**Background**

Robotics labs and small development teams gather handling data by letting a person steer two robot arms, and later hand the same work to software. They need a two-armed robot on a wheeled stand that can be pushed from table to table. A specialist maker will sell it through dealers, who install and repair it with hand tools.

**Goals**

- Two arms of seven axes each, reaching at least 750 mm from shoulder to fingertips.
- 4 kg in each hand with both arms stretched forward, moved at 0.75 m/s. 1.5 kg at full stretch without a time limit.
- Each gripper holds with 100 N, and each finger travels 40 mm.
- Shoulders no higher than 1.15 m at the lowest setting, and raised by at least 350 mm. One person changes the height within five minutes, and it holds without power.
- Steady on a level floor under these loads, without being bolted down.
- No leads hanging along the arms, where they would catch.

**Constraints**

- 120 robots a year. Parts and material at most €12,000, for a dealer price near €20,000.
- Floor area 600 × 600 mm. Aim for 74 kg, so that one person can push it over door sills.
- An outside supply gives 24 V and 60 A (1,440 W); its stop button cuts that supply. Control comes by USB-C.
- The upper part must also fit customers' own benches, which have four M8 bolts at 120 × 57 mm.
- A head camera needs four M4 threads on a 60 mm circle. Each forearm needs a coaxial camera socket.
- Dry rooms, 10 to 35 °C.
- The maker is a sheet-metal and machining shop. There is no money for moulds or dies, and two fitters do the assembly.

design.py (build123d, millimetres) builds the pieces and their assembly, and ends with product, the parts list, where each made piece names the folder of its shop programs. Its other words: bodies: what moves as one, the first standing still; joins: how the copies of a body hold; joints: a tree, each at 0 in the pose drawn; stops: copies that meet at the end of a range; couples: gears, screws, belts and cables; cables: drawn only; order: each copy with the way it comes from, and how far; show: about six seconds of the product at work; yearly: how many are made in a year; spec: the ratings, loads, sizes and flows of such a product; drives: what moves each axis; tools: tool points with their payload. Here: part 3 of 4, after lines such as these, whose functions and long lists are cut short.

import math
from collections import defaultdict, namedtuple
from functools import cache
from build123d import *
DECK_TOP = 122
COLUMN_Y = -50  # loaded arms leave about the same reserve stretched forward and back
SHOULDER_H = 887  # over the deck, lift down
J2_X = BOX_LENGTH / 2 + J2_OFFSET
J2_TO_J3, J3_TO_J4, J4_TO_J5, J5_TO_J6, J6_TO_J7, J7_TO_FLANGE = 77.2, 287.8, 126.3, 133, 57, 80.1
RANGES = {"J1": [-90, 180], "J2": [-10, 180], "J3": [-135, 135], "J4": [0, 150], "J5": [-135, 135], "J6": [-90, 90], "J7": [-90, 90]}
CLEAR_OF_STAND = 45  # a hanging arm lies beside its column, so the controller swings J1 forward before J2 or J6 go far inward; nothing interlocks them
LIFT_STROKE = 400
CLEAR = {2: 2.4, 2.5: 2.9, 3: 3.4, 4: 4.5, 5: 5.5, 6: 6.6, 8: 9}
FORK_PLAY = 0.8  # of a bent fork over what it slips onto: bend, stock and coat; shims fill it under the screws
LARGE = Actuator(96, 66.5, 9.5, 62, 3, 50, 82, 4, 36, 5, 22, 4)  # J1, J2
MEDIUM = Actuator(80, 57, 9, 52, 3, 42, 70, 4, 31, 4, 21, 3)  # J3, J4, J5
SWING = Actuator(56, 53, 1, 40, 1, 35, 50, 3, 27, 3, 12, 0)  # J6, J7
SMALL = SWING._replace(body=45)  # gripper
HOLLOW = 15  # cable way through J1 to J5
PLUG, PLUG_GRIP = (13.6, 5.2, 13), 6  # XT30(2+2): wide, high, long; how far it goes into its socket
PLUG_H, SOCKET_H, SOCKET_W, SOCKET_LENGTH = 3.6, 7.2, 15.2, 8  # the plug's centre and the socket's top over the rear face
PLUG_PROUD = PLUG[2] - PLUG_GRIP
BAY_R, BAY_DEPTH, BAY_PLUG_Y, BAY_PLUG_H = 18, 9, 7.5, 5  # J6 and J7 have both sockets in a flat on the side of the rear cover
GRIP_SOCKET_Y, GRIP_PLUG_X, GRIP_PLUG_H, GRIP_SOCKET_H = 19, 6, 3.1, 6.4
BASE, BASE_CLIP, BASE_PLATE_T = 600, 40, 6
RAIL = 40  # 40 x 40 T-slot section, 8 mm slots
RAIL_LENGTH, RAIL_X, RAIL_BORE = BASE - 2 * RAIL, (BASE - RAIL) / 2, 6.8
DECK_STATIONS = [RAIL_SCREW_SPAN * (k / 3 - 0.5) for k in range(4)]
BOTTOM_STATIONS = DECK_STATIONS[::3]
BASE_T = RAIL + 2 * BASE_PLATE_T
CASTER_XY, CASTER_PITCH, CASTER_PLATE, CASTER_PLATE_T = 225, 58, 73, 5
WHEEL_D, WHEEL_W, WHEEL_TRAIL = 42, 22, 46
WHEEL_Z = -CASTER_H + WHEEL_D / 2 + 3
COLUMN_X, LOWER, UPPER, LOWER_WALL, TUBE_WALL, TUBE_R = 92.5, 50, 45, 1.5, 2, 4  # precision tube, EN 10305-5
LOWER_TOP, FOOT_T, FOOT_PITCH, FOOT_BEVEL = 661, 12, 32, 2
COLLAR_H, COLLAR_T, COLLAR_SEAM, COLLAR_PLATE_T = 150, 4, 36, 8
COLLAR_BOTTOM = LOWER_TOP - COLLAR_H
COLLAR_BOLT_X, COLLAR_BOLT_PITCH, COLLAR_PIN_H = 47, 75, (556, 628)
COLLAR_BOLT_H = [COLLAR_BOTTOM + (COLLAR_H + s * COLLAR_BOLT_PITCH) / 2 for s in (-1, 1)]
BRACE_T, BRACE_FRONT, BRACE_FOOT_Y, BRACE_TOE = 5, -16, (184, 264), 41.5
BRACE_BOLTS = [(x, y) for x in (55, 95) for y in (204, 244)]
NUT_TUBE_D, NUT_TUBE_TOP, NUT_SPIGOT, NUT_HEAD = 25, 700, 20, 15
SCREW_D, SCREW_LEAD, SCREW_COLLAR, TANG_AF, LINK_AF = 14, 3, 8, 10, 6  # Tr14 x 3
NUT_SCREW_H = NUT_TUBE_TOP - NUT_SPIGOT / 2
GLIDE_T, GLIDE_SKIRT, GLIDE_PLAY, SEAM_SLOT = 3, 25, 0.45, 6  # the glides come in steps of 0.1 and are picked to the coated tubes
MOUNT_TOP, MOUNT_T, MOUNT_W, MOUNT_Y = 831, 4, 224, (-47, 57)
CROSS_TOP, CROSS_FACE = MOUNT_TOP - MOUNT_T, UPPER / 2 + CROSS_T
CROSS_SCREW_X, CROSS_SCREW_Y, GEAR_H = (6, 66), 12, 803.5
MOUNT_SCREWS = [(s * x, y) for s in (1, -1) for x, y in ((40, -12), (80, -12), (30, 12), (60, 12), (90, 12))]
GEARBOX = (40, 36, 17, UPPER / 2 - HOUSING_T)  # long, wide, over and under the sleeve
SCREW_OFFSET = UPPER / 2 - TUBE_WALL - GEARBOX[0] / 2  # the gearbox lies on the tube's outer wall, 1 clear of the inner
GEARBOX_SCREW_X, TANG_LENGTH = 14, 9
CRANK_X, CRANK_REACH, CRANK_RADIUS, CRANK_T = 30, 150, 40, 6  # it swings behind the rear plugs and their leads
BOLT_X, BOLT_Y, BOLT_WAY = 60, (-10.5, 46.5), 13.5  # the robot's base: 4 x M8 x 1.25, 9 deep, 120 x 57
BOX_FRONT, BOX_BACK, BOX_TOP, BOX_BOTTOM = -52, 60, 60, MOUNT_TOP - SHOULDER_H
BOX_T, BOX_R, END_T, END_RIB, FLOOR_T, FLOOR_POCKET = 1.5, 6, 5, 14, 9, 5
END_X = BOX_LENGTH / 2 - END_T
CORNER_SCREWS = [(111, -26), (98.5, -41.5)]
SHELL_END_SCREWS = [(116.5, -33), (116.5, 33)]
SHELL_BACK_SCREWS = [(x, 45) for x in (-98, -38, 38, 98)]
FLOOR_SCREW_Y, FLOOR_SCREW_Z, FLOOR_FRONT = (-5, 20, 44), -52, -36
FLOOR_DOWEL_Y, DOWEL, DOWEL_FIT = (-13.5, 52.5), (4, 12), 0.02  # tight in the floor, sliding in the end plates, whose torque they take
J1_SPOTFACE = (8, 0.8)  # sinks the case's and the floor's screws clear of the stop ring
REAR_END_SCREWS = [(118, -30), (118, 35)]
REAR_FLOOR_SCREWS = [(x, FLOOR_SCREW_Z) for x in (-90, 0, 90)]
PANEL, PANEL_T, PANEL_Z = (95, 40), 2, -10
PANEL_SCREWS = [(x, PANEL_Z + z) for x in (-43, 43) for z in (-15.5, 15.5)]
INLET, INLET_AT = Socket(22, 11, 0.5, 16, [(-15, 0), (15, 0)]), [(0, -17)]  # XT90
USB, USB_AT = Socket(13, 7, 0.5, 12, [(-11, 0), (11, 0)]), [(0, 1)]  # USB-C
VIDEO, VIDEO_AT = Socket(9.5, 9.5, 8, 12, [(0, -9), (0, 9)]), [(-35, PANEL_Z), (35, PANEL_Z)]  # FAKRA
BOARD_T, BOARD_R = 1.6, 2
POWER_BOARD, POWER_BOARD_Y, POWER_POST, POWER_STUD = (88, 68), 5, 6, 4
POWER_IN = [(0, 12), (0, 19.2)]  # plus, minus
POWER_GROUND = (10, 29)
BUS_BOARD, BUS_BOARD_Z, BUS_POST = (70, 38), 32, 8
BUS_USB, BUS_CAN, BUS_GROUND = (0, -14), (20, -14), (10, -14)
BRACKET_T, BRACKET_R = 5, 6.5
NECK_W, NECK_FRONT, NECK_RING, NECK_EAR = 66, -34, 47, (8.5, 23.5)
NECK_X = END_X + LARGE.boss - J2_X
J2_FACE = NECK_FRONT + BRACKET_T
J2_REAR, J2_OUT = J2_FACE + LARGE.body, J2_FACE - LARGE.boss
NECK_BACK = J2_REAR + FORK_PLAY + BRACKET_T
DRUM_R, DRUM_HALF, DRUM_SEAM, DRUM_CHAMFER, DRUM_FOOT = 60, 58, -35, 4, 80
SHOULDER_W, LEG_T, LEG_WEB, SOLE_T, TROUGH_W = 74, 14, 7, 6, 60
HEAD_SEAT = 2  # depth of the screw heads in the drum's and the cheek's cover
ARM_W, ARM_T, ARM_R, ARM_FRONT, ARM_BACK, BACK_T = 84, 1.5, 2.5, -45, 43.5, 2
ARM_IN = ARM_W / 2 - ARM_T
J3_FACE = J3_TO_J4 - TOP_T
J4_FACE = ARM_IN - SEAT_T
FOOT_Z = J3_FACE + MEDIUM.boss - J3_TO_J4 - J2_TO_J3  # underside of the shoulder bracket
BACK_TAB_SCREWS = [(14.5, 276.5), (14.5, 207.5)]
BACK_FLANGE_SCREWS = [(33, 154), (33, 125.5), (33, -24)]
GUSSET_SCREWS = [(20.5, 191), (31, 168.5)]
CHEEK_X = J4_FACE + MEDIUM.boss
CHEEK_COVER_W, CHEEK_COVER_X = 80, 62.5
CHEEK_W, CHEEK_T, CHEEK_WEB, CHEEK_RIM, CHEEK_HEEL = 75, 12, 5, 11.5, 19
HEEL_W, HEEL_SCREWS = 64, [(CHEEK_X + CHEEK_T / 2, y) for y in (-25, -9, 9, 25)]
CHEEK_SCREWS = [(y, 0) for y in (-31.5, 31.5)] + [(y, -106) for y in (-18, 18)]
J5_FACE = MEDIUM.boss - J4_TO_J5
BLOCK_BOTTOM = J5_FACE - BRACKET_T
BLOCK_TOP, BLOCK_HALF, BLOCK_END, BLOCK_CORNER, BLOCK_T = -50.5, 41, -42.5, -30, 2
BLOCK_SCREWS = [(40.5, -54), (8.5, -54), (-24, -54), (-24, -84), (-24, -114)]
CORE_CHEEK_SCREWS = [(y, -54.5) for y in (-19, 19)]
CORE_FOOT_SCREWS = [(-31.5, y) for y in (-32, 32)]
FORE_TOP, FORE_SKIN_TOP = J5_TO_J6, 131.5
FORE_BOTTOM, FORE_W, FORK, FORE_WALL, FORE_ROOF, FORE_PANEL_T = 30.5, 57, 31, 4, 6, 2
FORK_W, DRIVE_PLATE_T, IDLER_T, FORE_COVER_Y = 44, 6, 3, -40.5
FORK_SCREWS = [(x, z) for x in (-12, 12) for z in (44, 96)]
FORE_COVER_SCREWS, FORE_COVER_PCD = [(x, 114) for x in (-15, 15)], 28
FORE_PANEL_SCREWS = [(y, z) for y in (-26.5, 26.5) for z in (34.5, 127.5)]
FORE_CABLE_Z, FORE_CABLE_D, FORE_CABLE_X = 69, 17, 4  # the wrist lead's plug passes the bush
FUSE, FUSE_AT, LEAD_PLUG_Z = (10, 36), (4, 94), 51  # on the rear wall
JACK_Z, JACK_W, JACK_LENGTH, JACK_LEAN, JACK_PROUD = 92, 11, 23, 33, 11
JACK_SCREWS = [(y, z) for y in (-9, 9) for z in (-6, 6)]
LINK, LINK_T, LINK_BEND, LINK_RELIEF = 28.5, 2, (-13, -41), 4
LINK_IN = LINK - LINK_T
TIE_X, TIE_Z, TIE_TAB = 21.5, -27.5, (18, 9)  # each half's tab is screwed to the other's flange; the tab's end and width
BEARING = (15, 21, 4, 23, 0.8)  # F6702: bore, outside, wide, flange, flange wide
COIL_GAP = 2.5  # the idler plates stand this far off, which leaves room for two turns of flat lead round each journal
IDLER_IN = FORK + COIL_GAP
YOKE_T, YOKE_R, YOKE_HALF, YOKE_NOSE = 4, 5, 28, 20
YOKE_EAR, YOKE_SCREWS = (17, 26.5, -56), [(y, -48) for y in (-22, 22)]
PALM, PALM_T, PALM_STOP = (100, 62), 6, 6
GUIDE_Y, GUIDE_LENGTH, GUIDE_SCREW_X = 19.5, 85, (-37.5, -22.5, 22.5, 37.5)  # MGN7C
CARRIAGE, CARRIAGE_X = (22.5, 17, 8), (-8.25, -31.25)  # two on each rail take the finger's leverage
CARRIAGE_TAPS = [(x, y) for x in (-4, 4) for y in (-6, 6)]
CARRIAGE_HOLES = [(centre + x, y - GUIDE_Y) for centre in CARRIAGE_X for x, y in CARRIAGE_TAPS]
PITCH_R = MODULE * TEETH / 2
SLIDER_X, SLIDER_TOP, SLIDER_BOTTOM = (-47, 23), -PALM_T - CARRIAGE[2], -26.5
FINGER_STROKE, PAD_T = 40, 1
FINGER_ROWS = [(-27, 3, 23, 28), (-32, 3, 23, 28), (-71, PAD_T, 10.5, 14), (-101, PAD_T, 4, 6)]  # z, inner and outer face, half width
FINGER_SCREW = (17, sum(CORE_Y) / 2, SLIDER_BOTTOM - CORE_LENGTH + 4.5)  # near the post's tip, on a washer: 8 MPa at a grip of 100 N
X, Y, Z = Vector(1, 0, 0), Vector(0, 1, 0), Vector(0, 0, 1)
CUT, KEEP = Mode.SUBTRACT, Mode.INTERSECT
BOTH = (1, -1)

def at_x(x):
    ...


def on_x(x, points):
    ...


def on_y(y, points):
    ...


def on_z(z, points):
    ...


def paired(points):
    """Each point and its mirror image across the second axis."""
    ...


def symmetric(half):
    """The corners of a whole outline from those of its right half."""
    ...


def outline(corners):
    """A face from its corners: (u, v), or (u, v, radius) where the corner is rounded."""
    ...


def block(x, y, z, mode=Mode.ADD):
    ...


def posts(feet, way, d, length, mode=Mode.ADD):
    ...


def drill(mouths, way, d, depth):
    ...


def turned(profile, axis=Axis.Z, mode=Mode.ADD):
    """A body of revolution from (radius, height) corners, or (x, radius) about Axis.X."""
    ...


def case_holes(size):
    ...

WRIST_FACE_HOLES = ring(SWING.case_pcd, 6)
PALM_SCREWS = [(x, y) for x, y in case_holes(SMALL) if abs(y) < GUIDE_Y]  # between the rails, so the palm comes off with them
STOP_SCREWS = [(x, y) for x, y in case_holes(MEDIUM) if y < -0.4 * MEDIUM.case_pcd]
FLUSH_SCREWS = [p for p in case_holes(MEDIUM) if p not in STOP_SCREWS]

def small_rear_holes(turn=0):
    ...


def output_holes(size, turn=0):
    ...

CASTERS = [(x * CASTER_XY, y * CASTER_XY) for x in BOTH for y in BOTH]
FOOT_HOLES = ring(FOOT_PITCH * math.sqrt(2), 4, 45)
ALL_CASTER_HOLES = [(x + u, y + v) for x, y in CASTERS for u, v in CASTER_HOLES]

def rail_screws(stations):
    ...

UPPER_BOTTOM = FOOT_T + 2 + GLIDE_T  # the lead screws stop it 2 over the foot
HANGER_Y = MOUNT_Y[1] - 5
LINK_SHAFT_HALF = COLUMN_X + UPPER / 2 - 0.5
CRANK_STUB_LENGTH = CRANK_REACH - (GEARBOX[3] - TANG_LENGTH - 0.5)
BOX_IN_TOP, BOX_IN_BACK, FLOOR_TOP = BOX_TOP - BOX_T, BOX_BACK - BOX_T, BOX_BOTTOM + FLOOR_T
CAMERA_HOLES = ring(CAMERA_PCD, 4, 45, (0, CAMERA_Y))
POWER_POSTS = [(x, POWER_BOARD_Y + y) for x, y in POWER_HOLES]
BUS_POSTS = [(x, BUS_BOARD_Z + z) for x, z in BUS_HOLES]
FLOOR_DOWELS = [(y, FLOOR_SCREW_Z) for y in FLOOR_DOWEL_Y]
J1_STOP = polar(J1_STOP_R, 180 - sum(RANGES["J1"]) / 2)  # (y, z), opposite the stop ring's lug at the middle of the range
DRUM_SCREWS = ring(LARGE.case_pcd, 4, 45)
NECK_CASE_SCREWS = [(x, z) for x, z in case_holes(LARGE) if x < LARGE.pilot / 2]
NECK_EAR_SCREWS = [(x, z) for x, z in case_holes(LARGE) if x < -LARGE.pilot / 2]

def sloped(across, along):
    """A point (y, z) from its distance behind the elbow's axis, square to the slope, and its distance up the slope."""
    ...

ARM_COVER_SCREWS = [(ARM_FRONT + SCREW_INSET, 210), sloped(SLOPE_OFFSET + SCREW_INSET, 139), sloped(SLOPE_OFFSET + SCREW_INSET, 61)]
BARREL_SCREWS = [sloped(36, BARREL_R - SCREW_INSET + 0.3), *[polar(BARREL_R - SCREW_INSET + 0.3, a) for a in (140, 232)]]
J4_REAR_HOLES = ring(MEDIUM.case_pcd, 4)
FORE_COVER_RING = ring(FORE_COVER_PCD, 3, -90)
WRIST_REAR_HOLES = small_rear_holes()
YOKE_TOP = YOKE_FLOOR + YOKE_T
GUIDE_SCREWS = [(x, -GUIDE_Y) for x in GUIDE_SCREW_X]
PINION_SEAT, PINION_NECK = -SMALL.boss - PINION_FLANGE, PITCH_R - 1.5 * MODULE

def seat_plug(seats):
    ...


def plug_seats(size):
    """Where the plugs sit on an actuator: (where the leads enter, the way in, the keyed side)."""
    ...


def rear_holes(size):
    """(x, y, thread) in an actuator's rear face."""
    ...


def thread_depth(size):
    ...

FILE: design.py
def output_profile(size, play):
    """The output flange, the race of its bearing and, on the hollow sizes, the tube through the case."""
    r, race = size.out / 2 + play, size.out / 2 + 2 + play
    tail = [(HOLLOW / 2 + 2 + play, -12 - play), (HOLLOW / 2 + 2 + play, -size.body), (0, -size.body)] if size.dowel else [(0, -12 - play)]
    return [(0, size.boss), (r, size.boss), (r, play - 5), (race, play - 5), (race, -12 - play), *tail]


def make_actuator_case(size):
    r, pilot, rear = size.d / 2, size.pilot / 2, -size.body
    with BuildPart() as case:
        turned([(0, size.pilot_h), (pilot - 0.4, size.pilot_h), (pilot, size.pilot_h - 0.4), (pilot, 0), (r - 0.8, 0), (r, -0.8),
                (r, rear + 9), (r - 0.4, rear + 8.6), (r, rear + 8.2), (r, rear + 0.8), (r - 0.8, rear), (0, rear)])
        turned(output_profile(size, 0.05), mode=CUT)
        if size is SWING:
            block((BAY_R, r), (-r, r), (rear, rear + BAY_DEPTH), CUT)
        else:
            for origin, way, _ in plug_seats(size):
                ends = [origin.X + way.X * reach for reach in (PLUG_PROUD, PLUG_PROUD + SOCKET_LENGTH)]
                block(ends, (origin.Y - SOCKET_W / 2, origin.Y + SOCKET_W / 2), (rear - (SOCKET_H if size.dowel else GRIP_SOCKET_H), rear))
        seat_plug(plug_seats(size))
        drill(on_z(0, case_holes(size)), -Z, size.case_m, thread_depth(size))
        for x, y, m in rear_holes(size):
            drill([(x, y, rear)], Z, m, thread_depth(size))
    return case.part


def make_actuator_output(size):
    spigot = size.spigot / 2
    with BuildPart() as output:
        turned(output_profile(size, 0))
        if size.dowel:
            turned([(0, size.boss), (spigot, size.boss), (spigot, size.boss + 1.6), (spigot - 0.4, size.boss + 2), (0, size.boss + 2)])
            posts([(size.out_pcd / 2, 0, size.boss)], Z, size.dowel, 3)
            drill([(0, 0, -size.body)], Z, HOLLOW, size.body + size.boss + 2)
        else:
            drill([(0, 0, size.boss)], -Z, size.spigot, 2)
        drill(on_z(size.boss, output_holes(size)), -Z, size.out_m, thread_depth(size))
    return output.part


def make_bearing_ring(outer):
    bore, across, wide, flange, lip = BEARING
    with BuildPart() as race:
        if outer:
            turned([(8.75, 0), (flange / 2, 0), (flange / 2, lip), (across / 2, lip), (across / 2, wide), (8.75, wide), (8.75, 2.8), (9.25, 2.8), (9.25, 1.2), (8.75, 1.2)])
        else:
            turned([(bore / 2, 0), (8.7, 0), (8.7, 1.25), (9.2, 1.25), (9.2, 2.75), (8.7, 2.75), (8.7, wide), (bore / 2, wide)])
    return race.part


def rail_section(play):
    return outline(symmetric([(3.5 + play, 0), (3.5 + play, -2.4 + play), (2.9 + play, -2.8), (3.5 + play, -3.2 - play), (3.5 + play, -4.8 - play)]))


def make_guide_rail():
    holes = [(15 * k - 37.5, 0) for k in range(6)]
    with BuildPart() as rail:
        extrude(at_x(0) * rail_section(0), GUIDE_LENGTH / 2, both=True)
        drill(on_z(0, holes), -Z, CLEAR[2], 4.8)
        drill(on_z(-4.8, holes), Z, 4.2, 2.3)
    return rail.part

def make_guide_carriage():
    length, wide, high = CARRIAGE
    with BuildPart() as carriage:
        block((-length / 2, length / 2), (-wide / 2, wide / 2), (-high, -1.5))
        extrude(at_x(0) * rail_section(0.03), length, both=True, mode=CUT)
        drill(on_z(-high, CARRIAGE_TAPS), Z, 2, 2.8)
    return carriage.part


# ======== Where each copy stands, what it moves with, and the order of assembly
PLACES, BODIES, GROUPS, JOINS = defaultdict(list), defaultdict(list, stand=[]), [], []
JOINTS, DRIVES, COUPLES, STOPS, TOOLS, CABLES = [], [], [], [], [], []
SCREWS = {}
HANDS = {1: "left", -1: "right"}
STAND = Vector(0, COLUMN_Y, DECK_TOP)
SHOULDERS = STAND + Z * SHOULDER_H


def listed(vector):
    return [round(v, 4) + 0 for v in vector]


class Bench:
    """A sub-assembly. Points and ways are given for the left side; side = -1 mirrors them."""

    def __init__(self, name, body, origin, side=1):
        self.name, self.body, self.origin, self.side, self.steps = name, body, Vector(origin), side, []

    def way(self, v):
        v = Vector(v)
        return Vector(self.side * v.X, v.Y, v.Z)

    def point(self, p):
        return self.origin + self.way(p)

    def frame(self, p=(0, 0, 0), x=X, z=Z):
        return Plane(self.point(p), self.way(x), self.way(z))

    def place(self, piece, frame, body=None):
        PLACES[piece].append(Location(frame))
        BODIES[body or self.body].append(f"{piece}-{len(PLACES[piece])}")
        return f"{piece}-{len(PLACES[piece])}"

    def step(self, copies, come, travel):
        self.steps.append({"put": copies, "from": listed(self.way(come)), "travel": travel} if self.steps else {"put": copies})
        return copies

    def put(self, piece, come=Z, travel=60, at=((0, 0, 0),), x=X, z=Z, body=None):
        return self.step([self.place(piece, self.frame(p, x, z), body) for p in at], come, travel)

    def put_square(self, piece, come=Z, travel=60, at=((0, 0, 0),), body=None):
        """A piece that stands the same way round on both sides."""
        return self.put(piece, come, travel, at, self.side * X, Z, body)

    def put_along(self, piece, at, out, travel=20, come=None, body=None):
        """Round pieces, their z along out."""
        return self.put(piece, come or out, travel, at, Y if abs(out.X) > 0.5 else X, out, body)

    def screw(self, kind, m, length, heads, out, body=None):
        """All machine screws go in with medium thread locker."""
        piece = f"{kind} screw M{m}x{length}" if kind != "Forming" else f"Forming screw {m}x{length}"
        SCREWS[piece] = (kind, m, length)
        return self.put_along(piece, heads, out, length + 4, body=body)

    def take(self, other, come=Z, travel=100):
        GROUPS.append({"group": other.name, "steps": other.steps})
        self.step(["@" + other.name], come, travel)

    def take_by(self, other, *moves):
        """A group that leaves its place by these straight moves."""
        self.take(other)
        self.steps[-1] = {"put": self.steps[-1]["put"], "path": [listed(self.way(move)) for move in moves]}

    def shim(self, at, out, come):
        """Slotted shims, pushed in under a fork's flange astride its screws."""
        return self.put("Shim", come, 20, at, -come, out)

    def screw_roll_seat(self, level, out):
        self.screw("Countersunk", 4, 12, on_z(level, FLUSH_SCREWS), out)
        self.screw("Stop", 4, 12, on_z(level, STOP_SCREWS), out)

    def aside(self, name, body=None, shift=(0, 0, 0)):
        return Bench(name, body or self.body, self.point(shift), self.side)


def join(copies, other, how):
    JOINS.extend([copy, other, how] for copy in copies)


def joint(name, on, moves, at, axis, kind="hinge", **more):
    JOINTS.append({"name": name, "type": kind, "on": on, "moves": moves, "at": listed(at), "axis": listed(axis), **more})


def build_base(main):
    """Deck, rails, rear bar, bottom plate and casters."""
    base = main.aside("base", shift=(0, -COLUMN_Y, 0))
    base.steps = main.steps
    middle = -BASE_PLATE_T - RAIL / 2
    base.put("Deck")

    def rail(name, centre, along):
        bench = base.aside(name, shift=(*centre, middle))
        bench.put("Base rail", x=Z, z=along)
        for stations, out in ((DECK_STATIONS, Z), (BOTTOM_STATIONS, -Z)):
            bench.put("T-nut", along, RAIL_LENGTH + 10, [along * s + out * (RAIL / 2) for s in stations], along.cross(Z), out)
        return bench

    for k, x in enumerate((-RAIL_X, 0, RAIL_X)):
        base.take(rail(f"side rail {k + 1}", (x, 0), Y), -Z, 50)
    rear = base.aside("rear bar", shift=(0, RAIL_X, middle))
    rear.put("Rear bar")
    for s, bench in zip(BOTH, (rear, rail("front rail", (0, -RAIL_X), X))):
        for end in BOTH:
            bench.put("Base corner", end * X, 20, [(end * RAIL_LENGTH / 2, -s * RAIL / 2, 0)], end * X, end * s * Z)
        base.take(bench, s * Y, 60)
    base.screw("Button", 8, 16, on_z(0, rail_screws(DECK_STATIONS)), Z)
    base.put("Bottom plate", -Z, 30, [(0, 0, -BASE_T)])
    base.screw("Button", 8, 16, on_z(-BASE_T, rail_screws(BOTTOM_STATIONS)), -Z)
    for k, (x, y) in enumerate(CASTERS, 1):
        top, swivel, wheel = base.frame((x, y, -BASE_T)), f"caster {k}", f"wheel {k}"
        axle = top.origin + Vector(0, WHEEL_TRAIL, WHEEL_Z)
        base.step([base.place("Caster plate", top), base.place("Caster frame", top, swivel), base.place("Caster foot", top, swivel),
                   base.place("Caster wheel", Plane(axle), wheel)], -Z, 30)
        joint(f"swivel {k}", "stand", swivel, top.origin, Z)
        joint(f"roll {k}", swivel, wheel, axle, X)
    base.screw("Cap", 6, 12, on_z(-BASE_T - CASTER_PLATE_T, ALL_CASTER_HOLES), -Z)


def build_lift(main):
    """Columns, collar, lead screws, gearboxes, crosspiece and crank."""
    sides = {s: Bench(HANDS[s], "stand", STAND, s) for s in BOTH}
    nuts, screws, gearboxes = {}, {}, []
    for s, side in sides.items():
        side.steps = main.steps
        column = side.aside(f"{HANDS[s]} lower column", shift=(COLUMN_X, 0, 0))
        foot, = column.put("Column foot")
        join(column.put("Nut tube", Z, 20, [(SCREW_OFFSET, 0, FOOT_T / 2)]), foot, "weld")  # fillet weld on the foot
        tube, = column.put("Lower column", Z, NUT_TUBE_TOP + 10)
        # MIG. The brace is welded only at the foot and over its top 60, where the glide shoe never runs; the bead in the foot's chamfer is ground flush
        join([foot, *column.put_square(f"Brace {HANDS[s]}", X, 100, [(-COLUMN_X, 0, 0)])], tube, "weld")
        side.take(column, Z, 30)
        side.screw("Cap", 6, 16, [(COLUMN_X + x, y, -BASE_PLATE_T) for x, y in FOOT_HOLES], -Z)
        side.screw("Button", 8, 20, on_z(BRACE_T, BRACE_BOLTS), Z)
        side.put_along("Lock nut", on_z(-BASE_PLATE_T, BRACE_BOLTS), -Z)
    main.put("Collar plate", -Y, 30, [(0, COLLAR_PLATE_T - LOWER / 2, COLLAR_BOTTOM)])
    for s, side in sides.items():
        face = LOWER / 2 + COLLAR_T
        side.put_square(f"Collar wrap {HANDS[s]}", X, 100, [(0, 0, COLLAR_BOTTOM)])
        side.screw("Button", 8, 12, [(COLLAR_BOLT_X, -face, h) for h in COLLAR_BOLT_H], -Y)
        side.put_along("Washer M4", [(COLUMN_X + face, 0, h) for h in COLLAR_PIN_H], X)
        side.screw("Button", 4, 6, [(COLUMN_X + face + 0.8, 0, h) for h in COLLAR_PIN_H], X)  # threaded in the wrap; their tips pin the column

    def gearbox(frame, body, come):
        copies = [main.place("Gearbox case", frame, "head"), main.place("Gearbox sleeve", Plane(frame.origin), "link shaft"), main.place("Gearbox output", frame, body)]
        gearboxes.append(main.step(copies, come, 60))
        return copies[2]

    for s, side in sides.items():
        spindle, top = f"{HANDS[s]} lift screw", side.point((COLUMN_X + SCREW_OFFSET, 0, GEAR_H))
        nuts[s] = side.place("Lift nut", Plane(side.point((COLUMN_X + SCREW_OFFSET, 0, NUT_TUBE_TOP))))
        screws[s] = side.place("Lift screw", Plane(top - Z * GEARBOX[3]), spindle)
        side.step([nuts[s], screws[s]], Z, LIFT_STROKE + 40)
        for out in BOTH:
            side.screw("Button", 3, 5, [(COLUMN_X + SCREW_OFFSET, out * NUT_TUBE_D / 2, NUT_SCREW_H)], out * Y)
        column = side.aside(f"{HANDS[s]} upper column", "head", (COLUMN_X, 0, 0))
        tube, = column.put("Upper column", at=[(0, 0, UPPER_BOTTOM)])
        join(column.put_square(f"Gear housing {HANDS[s]}", -X, 20, [(-COLUMN_X, 0, GEAR_H)]), tube, "weld")  # MIG
        join(column.put("Glide sleeve", -Z, LOWER_TOP, [(0, 0, LOWER_TOP)], body="stand"), f"Lower column-{1 if s > 0 else 2}", "press")
        join(column.put("Glide shoe", -Z, 40, [(0, 0, UPPER_BOTTOM - GLIDE_T)]), tube, "press")
        side.take(column, Z, 810)
        join([screws[s]], gearbox(Plane(top), spindle, Z), "press")
        joint(spindle, "head", spindle, top, Z)
    socket = main.frame((CRANK_X, 0, GEAR_H), X, -Y)
    gearbox(socket, "crank socket", Z)
    main.put("Link shaft", X, 2 * LINK_SHAFT_HALF + 10, [(0, 0, GEAR_H)], body="link shaft")
    main.body = "head"
    main.put("Crosspiece", Z, 50, [(0, 0, CROSS_TOP)])
    face, along, ends = CROSS_FACE + FORK_PLAY, paired([(x, GEAR_H) for x in CROSS_SCREW_X]), paired([(CROSS_SCREW_Y, GEAR_H)])
    at_crank = [(CRANK_X + s * GEARBOX_SCREW_X, GEAR_H) for s in BOTH]
    main.screw("Button", 5, 10, on_y(-CROSS_FACE, along), -Y)
    main.shim(on_y(UPPER / 2, along + at_crank), Y, -Z)
    main.screw("Button", 5, 10, on_y(face, along), Y)
    main.screw("Button", 5, 14, on_y(face, at_crank), Y)
    for out in BOTH:
        main.shim(on_x(out * (COLUMN_X + UPPER / 2), ends), out * X, -Z)
        main.screw("Button", 5, 12, on_x(out * (COLUMN_X + face), ends), out * X)
    join(main.put("Cable clip", Y, 10, [(-40, face, GEAR_H + 3)], X, Y), "Crosspiece-1", "glue")  # holds the robot's outside leads, away from the crank
    mount = main.aside("mounting plate")
    plate, = mount.put("Mounting plate", at=[(0, 0, MOUNT_TOP)])
    hanger, = mount.put("Crank hanger", -Z, 20, [(CRANK_X, HANGER_Y, GEAR_H)])
    join([hanger], plate, "weld")  # MIG
    join(mount.put_along("Crank bush", [(CRANK_X, HANGER_Y, GEAR_H)], Y, 12), hanger, "press")
    main.take(mount, Z, 50)
    main.screw("Countersunk", 4, 8, on_z(MOUNT_TOP, MOUNT_SCREWS), Z)
    crank = main.aside("crank", "crank", (CRANK_X, CRANK_REACH, GEAR_H))
    arm, = crank.put("Crank arm", z=Y)
    stub, = crank.put("Crank stub", -Y, 20, z=Y)
    join([stub], arm, "weld")  # plug weld
    join(crank.put("Crank magnet", -Y, 10, [(0, 0.1 - CRANK_STUB_LENGTH, 0)], z=Y), stub, "glue")
    crank.put("Crank handle", Y, 20, [(CRANK_RADIUS, 0, 0)], z=Y)
    main.take(crank, Y, 100)

    joint("lift", "stand", "head", STAND + Vector(COLUMN_X, 0, LOWER_TOP), Z, "slide", range=[0, LIFT_STROKE], holds_by=[screws[1], nuts[1]])
    joint("link shaft", "head", "link shaft", STAND + Z * GEAR_H, X)
    joint("crank", "head", "crank socket", socket.origin, Y)
    joint("crank off", "crank socket", "crank", socket.origin, Y, "slide", range=[0, 30], loose=True)
    STOPS.extend({"joint": "lift", "at": end, "between": [screws[1], nuts[1]]} for end in (0, LIFT_STROKE))
    left, right, third = gearboxes
    # The crank drives the lift; the train is listed backward, from the joint that has the range
    COUPLES.extend([{"follows": "left lift screw", "drive": "lift", "ratio": 360 / SCREW_LEAD, "between": [screws[1], nuts[1]], "unit": True},
                    {"follows": "link shaft", "drive": "left lift screw", "ratio": 1, "between": left[1:], "unit": True},
                    {"follows": "right lift screw", "drive": "link shaft", "ratio": 1, "between": right[:0:-1], "unit": True},
                    {"follows": "crank", "drive": "link shaft", "ratio": -1, "between": third[:0:-1], "unit": True}])


# Size, rated and peak N m, degrees a second, grams, and what is bought
SERVOS = {"Shoulder": (LARGE, 43, 120, 360, 1400, "hollow-shaft servo actuator 96 x 76, 19.6:1, 24 V, CAN, dual encoder (RMD-X8-120 class)"),
          "Arm": (MEDIUM, 20, 60, 360, 820, "hollow-shaft servo actuator 80 x 66, 19.6:1, 24 V, CAN, dual encoder (RMD-X6-60 class)"),
          "Wrist": (SWING, 9, 27, 216, 360, "servo actuator 56 x 54, 40:1, 24 V, CAN, dual encoder (DM-J4340 class)"),
          "Gripper": (SMALL, 3.5, 12.5, 720, 300, "servo actuator 56 x 46, 10:1, 24 V, CAN with 120 ohm end, dual encoder, rear sockets (DM-J4310 class)")}


class Servo:
    """An actuator in its place, with the joint that it drives."""

    def __init__(self, bench, kind, name, face, out, sockets, dowel, case_body, output_body, on, moves, axis, reach, **more):
        self.size, rated, peak, speed, *_ = SERVOS[kind]
        self.frame, self.body = bench.frame(face, sockets, out), case_body
        self.copies = [bench.place(f"{kind} actuator case", self.frame, case_body), bench.place(f"{kind} actuator output", bench.frame(face, dowel, out), output_body)]
        self.seats = [(self.frame.from_local_coords(p), self.along(way), self.along(up)) for p, way, up in plug_seats(self.size)]
        joint(name, on, moves, self.frame.origin, axis, range=reach, **more)
        DRIVES.append({"joint": name, "by": self.copies, "rated": rated, "peak": peak, "speed": speed})

    def along(self, v):
        return self.frame.from_local_coords(v) - self.frame.origin

    def plug(self, bench, seat, *then):
        """Seats a lead's plug; then: its moves on from the socket's mouth, where it can't come straight."""
        origin, way, up = self.seats[seat]
        copy = bench.place("Plug" if self.size.dowel else "Wrist plug", Plane(origin, way, up), self.body)
        bench.step([copy], bench.way(-way), PLUG_GRIP + 2)
        if then:
            bench.steps[-1] = {"put": [copy], "path": [listed(move) for move in (-way * (PLUG_GRIP + 0.2), *then)]}
        join([copy], self.copies[0], "press")  # its sprung contacts hold it, and it pulls out by hand

    def plugged(self, bench, seats):
        group = bench.aside(self.copies[0] + " plugged")
        group.step(self.copies, Z, 0)
        for seat in seats:
            self.plug(group, seat)
        return group

    def rear_centre(self):
        return self.frame.from_local_coords((0, 0, -self.size.body - PLUG_H))

    def nearest(self, way):
        return max((0, 1), key=lambda k: self.seats[k][0].dot(way))


def build_box(box):
    """The open shoulder box with both J1 actuators, the boards and the rear sockets."""
    first = {}
    floor, = box.put("Box floor")
    for s in BOTH:
        join(box.put_along("Dowel", on_x(s * (END_X + END_T - DOWEL[1]), FLOOR_DOWELS), s * X), floor, "press")
    post = FLOOR_TOP - FLOOR_POCKET
    box.put_along("Board pillar", on_z(post, POWER_POSTS), Z)
    box.put("Power board", Z, 30, [(0, POWER_BOARD_Y, post + POWER_POST)])
    box.screw("Button", 3, 6, on_z(post + POWER_POST + BOARD_T, POWER_POSTS), Z)
    for s, hand in HANDS.items():
        end = Bench(f"{hand} box end", "head", SHOULDERS, s)
        end.put_square(f"End plate {hand}")
        first[s] = Servo(end, "Shoulder", f"{hand} J1", (END_X, 0, 0), X, -Y, Y, "head", f"{hand} neck", "head", f"{hand} neck", -X, RANGES["J1"])
        end.take(first[s].plugged(end, [0]), -X, 30)
        end.screw("Button", 4, 12, on_x(END_X + END_T - J1_SPOTFACE[1], case_holes(LARGE)), X)
        end.screw("Stop", 6, 16, on_x(END_X + END_T, [J1_STOP]), X)
        box.take(end, s * X, 90)
        box.screw("Button", 4, 12, [(s * (END_X + END_T - J1_SPOTFACE[1]), y, FLOOR_SCREW_Z) for y in FLOOR_SCREW_Y], s * X)

    panel = box.aside("connector panel")
    panel.put("Connector panel", at=[(0, BOX_BACK, 0)])
    for piece, socket, places in (("Power inlet", INLET, INLET_AT), ("USB socket", USB, USB_AT), ("Video socket", VIDEO, VIDEO_AT)):
        panel.put(piece, -Y, 20, on_y(BOX_BACK, places), X, Y)
        panel.screw("Button", 2.5, 5, [(x + u, BOX_BACK + PANEL_T, z + v) for x, z in places for u, v in socket.screws], Y)
    rear = box.aside("rear cover")
    cover, = rear.put("Rear cover")
    join(rear.put_along("Clinch nut M4", on_z(BOX_IN_TOP - BOX_T, SHELL_BACK_SCREWS), -Z, 6), cover, "press")
    join(rear.put_along("Clinch nut M3", on_y(BOX_IN_BACK, PANEL_SCREWS), -Y, 6), cover, "press")
    join(rear.put_along("Clinch standoff", on_y(BOX_BACK, BUS_POSTS), -Y, 12, Y), cover, "press")
    rear.put("Bus board", -Y, 30, [(0, BOX_BACK - BUS_POST, BUS_BOARD_Z)], X, -Y)
    rear.screw("Button", 3, 6, on_y(BOX_BACK - BUS_POST - BOARD_T, BUS_POSTS), -Y)
    rear.take(panel, Y, 30)
    rear.screw("Button", 3, 6, on_y(BOX_BACK + PANEL_T, PANEL_SCREWS), Y)
    box.take(rear, Y, 40)
    box.screw("Button", 4, 8, on_y(BOX_BACK, paired(REAR_END_SCREWS) + REAR_FLOOR_SCREWS), Y)
    return first


def close_box(box, main):
    """The shell goes on once the arms' leads are plugged; then the whole robot is set on the stand."""
    front = box.aside("box shell")
    shell, = front.put("Box shell")
    join(front.put_along("Clinch nut M4", on_z(BOX_IN_TOP, CAMERA_HOLES), -Z, 6), shell, "press")
    for s, hand in HANDS.items():
        front.put(f"Box corner {hand}", s * X, 40)
    front.screw("Forming", 3, 8, on_y(BOX_FRONT, paired(CORNER_SCREWS)), -Y)
    box.take(front, -Y, 130)
    box.screw("Button", 4, 8, on_z(BOX_TOP, paired(SHELL_END_SCREWS) + SHELL_BACK_SCREWS), Z)
    main.take(box, Z, SHOULDER_H)
    for y in BOLT_Y:  # from below, and in from the front or the back
        way_in = {"path": [[0, 0, -90], [0, math.copysign(300, y), 0]]}
        for copies in (main.put_along("Lock washer M8", on_z(CROSS_TOP, paired([(BOLT_X, y)])), -Z), main.screw("Cap", 8, 12, on_z(CROSS_TOP - 2, paired([(BOLT_X, y)])), -Z)):
            main.steps[:] = [{"put": copies, **way_in} if step["put"] == copies else step for step in main.steps]


def build_gripper(wrist, hand):
    """The gripper on its yoke. Both grippers are alike, not mirrored."""
    s, body = wrist.side, f"{hand} hand"
    grip = Bench(f"{hand} gripper", body, wrist.point((0, 0, -J6_TO_J7 - J7_TO_FLANGE)))
    base, = grip.put("Gripper base")
    stroke = math.degrees(FINGER_STROKE / PITCH_R)
    servo = Servo(grip, "Gripper", f"{hand} grip", (0, 0, 0), -Z, s * X, X, body, f"{hand} pinion", body, f"{hand} pinion", Z, [0, round(stroke, 2)])
    grip.step(servo.copies, Z, 20)
    grip.screw("Countersunk", 3, 12, on_z(-PALM_T, PALM_SCREWS), -Z)
    pinion, = grip.put("Pinion", -Z, 30, body=f"{hand} pinion")
    grip.screw("Countersunk", 3, 10, on_z(PINION_SEAT, output_holes(SMALL)), -Z, f"{hand} pinion")
    fingers, pads = ((1, f"{hand} front finger"), (-1, f"{hand} rear finger")), []
    for t, finger in fingers:
        turn = lambda z, points: [(t * x, t * y, z) for x, y in points]
        carriage, second = (grip.place("Guide carriage", grip.frame((t * x, -t * GUIDE_Y, -PALM_T)), finger) for x in CARRIAGE_X)
        grip.step([grip.place("Guide rail", grip.frame((0, -t * GUIDE_Y, -PALM_T), t * X)), carriage], -Z, 30)
        grip.screw("Cap", 2, 6, turn(-PALM_T - 2.5, GUIDE_SCREWS), -Z)
        grip.step([second], -t * X, 30)  # off its arbor, once the rail is screwed down
        slider, = grip.put("Rack slider", -Z, 30, x=t * X, body=finger)
        grip.screw("Cap", 2, 6, turn(SLIDER_TOP - 4, CARRIAGE_HOLES), -Z, finger)
        joint(finger, body, finger, grip.point((0, -t * GUIDE_Y, -PALM_T - 3)), t * X, "slide", range=[0, FINGER_STROKE])
        COUPLES.append({"follows": finger, "drive": f"{hand} grip", "ratio": math.radians(PITCH_R), "between": [slider, pinion]})
        STOPS.append({"joint": finger, "at": FINGER_STROKE, "between": [carriage, base]})
    for t, finger in fingers:
        jaw = grip.aside(finger, finger)
        core, = jaw.put("Finger", x=t * X)
        pads += jaw.put("Finger pad", -t * X, 10, x=t * X)
        join(pads[-1:], core, "glue")
        grip.take(jaw, -Z, 90)
        x, y, z = FINGER_SCREW
        grip.put_along("Washer M4", [(t * x, t * y, z)], t * X, body=finger)
        grip.screw("Button", 4, 12, [(t * (x + 0.8), t * y, z)], t * X, finger)
    STOPS.extend({"joint": finger, "at": 0, "between": pads} for _, finger in fingers)
    yoke, = grip.put("Yoke", Z, 40, [(0, 0, J7_TO_FLANGE)], s * X)
    grip.screw("Countersunk", 3, 10, on_z(J7_TO_FLANGE + YOKE_TOP, small_rear_holes()), Z)
    TOOLS.append({"on": base, "at": listed(grip.point((0, 0, FINGER_ROWS[-1][0] + 15))), "payload_kg": 4})
    return grip, servo, yoke


J6_CLIP, J7_CLIP = Vector(FORE_CABLE_X, -IDLER_IN, 25), Vector(IDLER_IN, -18, -21)  # they hold the coils' outer ends


def idler(bench, name, plate, clip, out, inner_body, journal):
    """A plate with its flanged bearing pressed in from the link's side, and the clip for the coil."""
    group = bench.aside(name)
    seat, = group.put(plate, x=X if abs(out.X) else bench.side * X)
    frame = group.frame(out * (IDLER_IN - BEARING[4]), Z, out)
    outer, inner = group.step([group.place("Bearing outer ring", frame), group.place("Bearing inner ring", frame, inner_body)], -out, 10)
    JOINS.extend([[outer, seat, "press"], [inner, journal, "press"]])
    join(group.put_along("Flat clip", [clip], -out, 10), seat, "glue")
    return group


def build_wrist(forearm, hand):
    """J6 and J7 between the two halves of the wrist link, and the gripper. The far plug of each coil's lead is passed out through its slot."""
    body, fore, palm, low = f"{hand} wrist", forearm.body, f"{hand} hand", -J6_TO_J7
    wrist, s = forearm.aside(f"{hand} wrist", body), forearm.side
    below = lambda points: [(y, z + low) for y, z in points]
    outer, = wrist.put_square(f"Wrist outer {hand}")
    pitch_journal, = wrist.put_along("Idler journal", [(LINK, 0, low)], X, 10)
    j6 = Servo(wrist, "Wrist", f"{hand} J6", (0, LINK_IN, 0), Y, -Z, Z, body, fore, fore, body, -s * Y, RANGES["J6"], after={f"{hand} J1": CLEAR_OF_STAND})
    j7 = Servo(wrist, "Wrist", f"{hand} J7", (-LINK_IN, 0, low), -X, Z, Z, body, palm, body, palm, -X, RANGES["J7"])
    wrist.take(j6.plugged(wrist, [0, 1]), -Y, 70)
    wrist.screw("Button", 3, 8, on_y(LINK, WRIST_FACE_HOLES), Y)
    wrist.take(j7.plugged(wrist, [0, 1]), -X, 70)
    wrist.screw("Countersunk", 3, 8, on_x(LINK, below(WRIST_REAR_HOLES)), X)
    half = wrist.aside(f"{hand} wrist inner half")
    inner, = half.put_square(f"Wrist inner {hand}")
    swing_journal, = half.put_along("Idler journal", [(0, -LINK, 0)], -Y, 10)
    JOINS.extend([[pitch_journal, outer, "glue"], [swing_journal, inner, "glue"]])  # retaining compound
    wrist.take(half, -X, 70)
    wrist.screw("Button", 3, 8, on_x(-LINK, below(WRIST_FACE_HOLES)), -X)
    wrist.screw("Countersunk", 3, 8, on_y(-LINK, WRIST_REAR_HOLES), -Y)
    for t in BOTH:
        wrist.screw("Button", 3, 5, [(t * TIE_X, -t * LINK, TIE_Z)], -t * Y)

    wrist.put("Wrist hub", -X, 20, [(-LINK_IN - SMALL.boss, 0, low)], Z, -X, palm)
    grip, gripper, frame = build_gripper(wrist, hand)
    wrist.take(grip, -X, 90)
    yoke = wrist.aside("yoke", palm, (0, 0, low))
    yoke.steps = wrist.steps
    yoke.screw("Countersunk", 3, 12, on_x(-FORK - YOKE_T, output_holes(SMALL, 90)), -X)
    gripper.plug(yoke, gripper.nearest(-Y), -Y * 30)
    yoke.take(idler(yoke, f"{hand} idler cheek", "Idler cheek", J7_CLIP, X, body, pitch_journal), X, 30)
    yoke.screw("Countersunk", 3, 8, on_x(IDLER_IN + IDLER_T, YOKE_SCREWS), X)
    join(yoke.put("Yoke cover", X, 60), frame, "snap")

    wrist.put("Wrist hub", Y, 20, [(0, LINK_IN + SWING.boss, 0)], Z, Y, fore)
    wrist.put_square("Drive plate", Y, 20, body=fore)
    wrist.screw("Countersunk", 3, 14, on_y(FORK + DRIVE_PLATE_T, output_holes(SWING, 90)), Y, fore)
    return wrist, swing_journal


# The camera line's couplers: the middle of each one's base
DRUM_COUPLER, ARM_COUPLER, CHEEK_COUPLER = Vector(-2, J2_REAR, 17), Vector(12, ARM_BACK, 126), Vector(CHEEK_X + CHEEK_WEB, -17, -35)


def build_upper_arm(shoulder, hand):
    """J3 and J4 between the side plates, and the shoulder bracket on top. The front stays open for the shoulder's lead."""
    s, body, elbow, bracket = shoulder.side, f"{hand} upper arm", f"{hand} elbow", f"{hand} shoulder"
    arm = shoulder.aside(body, body, (0, 0, -J2_TO_J3 - J3_TO_J4))
    j3 = Servo(arm, "Arm", f"{hand} J3", (0, 0, J3_FACE), Z, -Y, Y, body, bracket, bracket, body, s * Z, RANGES["J3"])
    j4 = Servo(arm, "Arm", f"{hand} J4", (J4_FACE, 0, 0), X, -(Y + Z).normalized(), Z, body, elbow, body, elbow, -X, RANGES["J4"])
    top, = arm.put("Top plate", at=[(0, 0, J3_FACE)], x=s * X)
    for t, which in ((1, "outer"), (-1, "inner")):
        side = arm.aside(f"{hand} {which} side")
        sheet, = side.put_square(f"Arm {which} side {hand}")
        join(side.put_along("Clinch nut M3", [(t * x, ARM_BACK - ARM_T, z) for x, z in BACK_TAB_SCREWS + BACK_FLANGE_SCREWS], -Y, 6), sheet, "press")
        arm.take(side, t * X, 60)
        join([sheet], top, "weld")  # TIG in a jig, ground flush
    arm.take_by(j3.plugged(arm, [0]), -Z * 13, -Y * 100)
    arm.screw_roll_seat(J3_TO_J4, Z)
    motor = j4.plugged(arm, [1])  # the elbow's lead is threaded through it, and hangs out
    motor.put("Motor ring", X, 20, [(J4_FACE, 0, 0)], Y, X)
    arm.take_by(motor, -X * 9, -Y * 100)
    arm.screw("Button", 4, 12, on_x(ARM_W / 2, case_holes(MEDIUM)), X)
    spacers = arm.aside(f"{hand} elbow spacers")
    cage, = spacers.put("Spacer cage", at=[(-ARM_IN, 0, 0)], x=Y if s > 0 else Z, z=X)
    join(spacers.put_along("Elbow spacer", on_x(-ARM_IN, J4_REAR_HOLES), X, 25), cage, "glue")
    arm.take(spacers, -(Y + Z).normalized(), 100)  # the inner side hangs only from the top plate, and springs to suit
    arm.screw("Button", 4, 30, on_x(-ARM_W / 2, J4_REAR_HOLES), -X)
    j4.plug(arm, 0, Z * 60, -Y * 120)
    for t in BOTH:
        arm.put_square(f"Gusset {HANDS[s * t]}", Y, 40)
        arm.screw("Forming", 3, 8, on_x(t * ARM_W / 2, GUSSET_SCREWS), t * X)
    back = arm.aside(f"{hand} back plate")
    plate, = back.put_square("Back plate")
    join(back.put("Cable clip", -Y, 10, [(0, ARM_BACK, z) for z in (155, 190)], X, -Y), plate, "glue")
    join(back.put("Coax coupler", -Y, 10, [ARM_COUPLER], Z, -Y), plate, "glue")
    arm.take(back, Y, 20)
    arm.screw("Button", 3, 6, on_y(ARM_BACK + BACK_T, paired(BACK_TAB_SCREWS + BACK_FLANGE_SCREWS)), Y)
    arm.put_square("Barrel cover", Vector(0, *sloped(-1, 0)), 130)
    for t in BOTH:
        arm.screw("Forming", 3, 8, on_x(t * ARM_W / 2, BARREL_SCREWS), t * X)
    rise = J2_TO_J3 + J3_TO_J4
    arm.put_square("Shoulder bracket", Z, 20, [(0, 0, rise)], bracket)
    arm.screw("Button", 4, 12, on_z(rise + FOOT_Z + SOLE_T, output_holes(MEDIUM, 90)), Z, bracket)
    return arm, j3, j4


def build_elbow(arm, hand):
    """The cheek with J5. The block goes round it once the lead from J4 is plugged."""
    s, body = arm.side, f"{hand} elbow"
    elbow = arm.aside(body, body)
    cheek, = elbow.put("Elbow cheek")
    elbow.put_square(f"Elbow foot {hand}", -Z, 20)
    elbow.screw("Countersunk", 4, 12, on_z(BLOCK_BOTTOM, HEEL_SCREWS), -Z)
    j5 = Servo(elbow, "Arm", f"{hand} J5", (0, 0, J5_FACE), -Z, -X, Y, body, f"{hand} forearm", body, f"{hand} forearm", s * Z, RANGES["J5"])
    elbow.take(j5.plugged(elbow, [1]), Z, 180)  # the forearm's lead is threaded through it, and hangs out
    elbow.screw_roll_seat(BLOCK_BOTTOM, -Z)
    arm.take(elbow, X, 110)
    elbow.steps = arm.steps
    elbow.screw("Button", 4, 12, on_x(CHEEK_X + CHEEK_WEB, output_holes(MEDIUM, 90)), X)
    j5.plug(elbow, 0)
    join(elbow.put("Cable clip", X, 10, [(CHEEK_X + CHEEK_WEB, 0, -32)], Y, X), cheek, "glue")
    join(elbow.put("Coax coupler", X, 10, [CHEEK_COUPLER], Z, X), cheek, "glue")
    elbow.put("Elbow core", -X, 95)
    elbow.screw("Forming", 3, 12, on_x(CHEEK_X + CHEEK_WEB, CORE_CHEEK_SCREWS), X)
    elbow.screw("Forming", 3, 12, on_z(BLOCK_BOTTOM, CORE_FOOT_SCREWS), -Z)
    for t in BOTH:
        elbow.put("Elbow plate", t * Y, 20, [(0, t * (BLOCK_HALF + BLOCK_T / 2), 0)])
        elbow.screw("Forming", 3, 8, on_y(t * (BLOCK_HALF + BLOCK_T), BLOCK_SCREWS), t * Y)
    elbow.put("Cheek cover", X, 30)
    elbow.screw("Button", 3, 10, on_x(CHEEK_COVER_X - HEAD_SEAT, CHEEK_SCREWS), X)
    return j5


FORE_IN = FORK - FORE_WALL

def build_forearm(arm, hand):
    """The forearm with the wrist's fuse and socket, and the wrist. Its panels close last."""
    fore = arm.aside("forearm", f"{hand} forearm", (0, 0, -J4_TO_J5 - J5_TO_J6))
    fore.steps = arm.steps
    frame, = fore.put_square("Forearm body", -Z, 20)
    join(fore.put_along("Cable bush", [(0, -FORE_IN, FORE_CABLE_Z)], Y, 12), frame, "press")
    fore.screw("Button", 4, 12, on_z(FORE_TOP - FORE_ROOF, output_holes(MEDIUM, 90)), -Z)
    join(fore.put("Wrist fuse", X, 40, [(FUSE_AT[0], FORE_IN, FUSE_AT[1])], Z, -Y), frame, "glue")
    socket, = fore.put("Lead socket", X, 40, [(0, FORE_IN, LEAD_PLUG_Z)], Z, -Y)
    join([socket], frame, "glue")
    wrist, journal = build_wrist(fore, hand)
    fore.take(wrist, Y, 90)
    fore.screw("Countersunk", 4, 10, on_y(FORK + DRIVE_PLATE_T, FORK_SCREWS), Y)
    join(fore.put("Wrist plug", -Z, PLUG_GRIP + 2, [(0, FORE_IN - PLUG_H, LEAD_PLUG_Z)], Z, -Y), socket, "press")
    fore.put("Idler spacer", -Y, 20, [(0, -FORK - COIL_GAP / 2, 0)])
    fore.take(idler(fore, f"{hand} idler plate", "Idler plate", J6_CLIP, -Y, wrist.body, journal), -Y, 20)
    fore.screw("Button", 4, 10, on_y(-IDLER_IN - IDLER_T, FORK_SCREWS), -Y)
    fore.put_square("Forearm cover", -Y, 20)
    fore.screw("Button", 3, 12, on_y(FORE_COVER_Y + 1.7, FORE_COVER_SCREWS), -Y)
    fore.screw("Button", 3, 5, on_y(FORE_COVER_Y + 1.7, FORE_COVER_RING), -Y)
    panel = fore.aside(f"{hand} camera panel")
    panel.put("Camera panel")
    panel.put("Camera jack", -X, 20, [(FORE_W / 2, 0, JACK_Z)])
    panel.screw("Button", 2.5, 5, [(FORE_W / 2, y, JACK_Z + z) for y, z in JACK_SCREWS], X)
    fore.take(panel, X, 30)
    fore.put("Forearm panel", -X, 20, x=-X)
    for t in BOTH:
        fore.screw("Button", 3, 6, on_x(t * FORE_W / 2, FORE_PANEL_SCREWS), t * X)
    return fore


def build_arm(box, s, j1):
    """Each lead is threaded through its hollow shaft as the links meet, and plugged before the covers go on."""
    hand = HANDS[s]
    neck, bracket = f"{hand} neck", f"{hand} shoulder"
    top = Bench(hand, neck, SHOULDERS + X * (s * J2_X), s)
    top.steps = box.steps
    fork = top.aside(neck)
    strip, = fork.put("Neck", z=s * Z)
    join(fork.put("Stop ring", -X, 10, [(NECK_X, 0, 0)], Y, -X), strip, "weld")  # TIG, round its rim
    top.take(fork, X, 20)
    top.screw("Button", 5, 12, on_x(NECK_X + BRACKET_T, output_holes(LARGE)), X)
    j1.plug(top, 1)
    j2 = Servo(top, "Shoulder", f"{hand} J2", (0, J2_FACE, 0), -Y, X, Z, neck, bracket, neck, bracket, -s * Y, RANGES["J2"], after={f"{hand} J1": CLEAR_OF_STAND})
    top.step(j2.copies, X, 90)
    top.screw("Button", 4, 12, on_y(NECK_FRONT, NECK_CASE_SCREWS), -Y)
    for x, z in NECK_EAR_SCREWS:
        top.shim([(x, J2_REAR, z)], Y, Z * math.copysign(1, z))
    top.screw("Button", 4, 12, on_y(NECK_BACK, NECK_EAR_SCREWS), Y)
    j2.plug(top, 0)
    join(top.put("Coax coupler", Y, 10, [DRUM_COUPLER], X, Y), j2.copies[0], "glue")

    arm, j3, j4 = build_upper_arm(top, hand)
    j5 = build_elbow(arm, hand)
    fore = build_forearm(arm, hand)
    top.take(arm, -Y, 110)
    arm.steps = top.steps
    top.screw("Button", 5, 14, on_y(J2_OUT - LEG_WEB, output_holes(LARGE, 90)), -Y, bracket)
    j2.plug(top, 1)
    j3.plug(top, 1, -Z * 15, -Y * 100)
    join(top.put("Cable clip", -Y, 10, [(0, J2_OUT - LEG_WEB, -37)], X, -Y, bracket), f"Shoulder bracket-{len(PLACES['Shoulder bracket'])}", "glue")
    top.put("Drum shell", Y, 100, z=s * Z)
    top.screw("Cap", 3, 25, on_y(DRUM_HALF - 3.2, DRUM_SCREWS), Y)
    top.put_square("Drum cover", -Y, 70, body=bracket)
    top.screw("Button", 3, 10, on_y(HEAD_SEAT - DRUM_HALF, DRUM_SCREWS), -Y, bracket)
    arm.put_square("Arm cover", -Y, 90)
    for t in BOTH:
        arm.screw("Forming", 3, 8, on_x(t * ARM_W / 2, ARM_COVER_SCREWS), t * X)
    wire_arm(hand, top, arm, fore, (j1, j2, j3, j4, j5))
    wire_wrist(hand, fore)


# ======== Cables
RED, BLACK, TWISTED = "#c0281e plastic", "black rubber", "#d8c028 plastic"
POWER_D, PAIR_D, FLAT_T, COAX_D = 2.2, 1.8, 1.3, 1.4  # 14 AWG thin-wall ETFE, the CAN pair, the wrist's flat lead, micro-coax
BEND_R, FLAT_BEND_R, COAX_BEND_R = 7, 4, 5
INNER_WIRE = (POWER_D + PAIR_D) / 2  # from the middle of a harness
OUTER_WIRE = INNER_WIRE + POWER_D


def lead(corners, d, finish, bend=BEND_R):
    """A cable along straight runs between (body, point) corners, each rounded; a third item is a corner's own radius."""
    points = [corner[1] for corner in corners]
    ways = [(b - a).normalized() for a, b in zip(points, points[1:])]
    through = [(corners[0][0], points[0], ways[0])]
    for (body, p, *own), a, b in zip(corners[1:], ways, ways[1:]):
        half, r = math.radians(a.get_angle(b)) / 2, own[0] if own else bend
        reach = r * math.tan(half)
        if half > 0.5:
            through += [(body, p - a * reach, a), (body, p + (b - a).normalized() * (r / math.cos(half) - r), (a + b).normalized()), (body, p + b * reach, b)]
        else:
            through += [(body, p - a * reach, a), (body, p + b * reach, b)] if reach > 0.5 else [(body, p, (a + b).normalized())]
    through.append((corners[-1][0], points[-1], ways[-1]))
    through = [t for k, t in enumerate(through) if not k or (t[1] - through[k - 1][1]).dot(t[2]) > 0.3]
    CABLES.append({"d": d, "finish": finish, "through": [[body, listed(p), listed(way)] for body, p, way in through]})


def beside(corners, gap):
    """(body, point, across) corners, moved aside."""
    return [(body, p + across * gap, *own) for body, p, across, *own in corners]


def harness(corners, flat=False):
    """Plus, the twisted CAN pair and minus side by side, through (body, point, across) corners."""
    for k, d, finish in ((1, POWER_D, RED), (0, PAIR_D, TWISTED), (-1, POWER_D, BLACK)):
        lead(beside(corners, k * (FLAT_T if flat else INNER_WIRE)), FLAT_T if flat else d, finish, FLAT_BEND_R if flat else BEND_R)


def wire_box():
    board = SHOULDERS + Vector(0, POWER_BOARD_Y, FLOOR_TOP - FLOOR_POCKET + POWER_POST + BOARD_T)
    (x, z), = INLET_AT
    for s, (u, v), finish in zip(BOTH, POWER_IN, (RED, BLACK)):
        start, pad = SHOULDERS + Vector(x + s * 5.5, BOX_BACK - INLET.deep, z), board + Vector(u, v, 0)
        lead([("head", start), ("head", Vector(start.X, pad.Y, start.Z)), ("head", pad)], 5, finish, 16)
    (x, z), = USB_AT
    start, pad = SHOULDERS + Vector(x, BOX_BACK - USB.deep, z), SHOULDERS + Vector(BUS_USB[0], BOX_BACK - BUS_POST - BOARD_T, BUS_BOARD_Z + BUS_USB[1])
    lead([("head", p) for p in (start, start - Y * 14, Vector(pad.X, start.Y - 14, pad.Z), pad)], 2.6, BLACK, 8.5)
    start, pad = board + Vector(*POWER_GROUND, 0), pad + X * (BUS_GROUND[0] - BUS_USB[0])
    lead([("head", p) for p in (start, Vector(start.X, start.Y, pad.Z), pad)], 1.6, BLACK, 6)
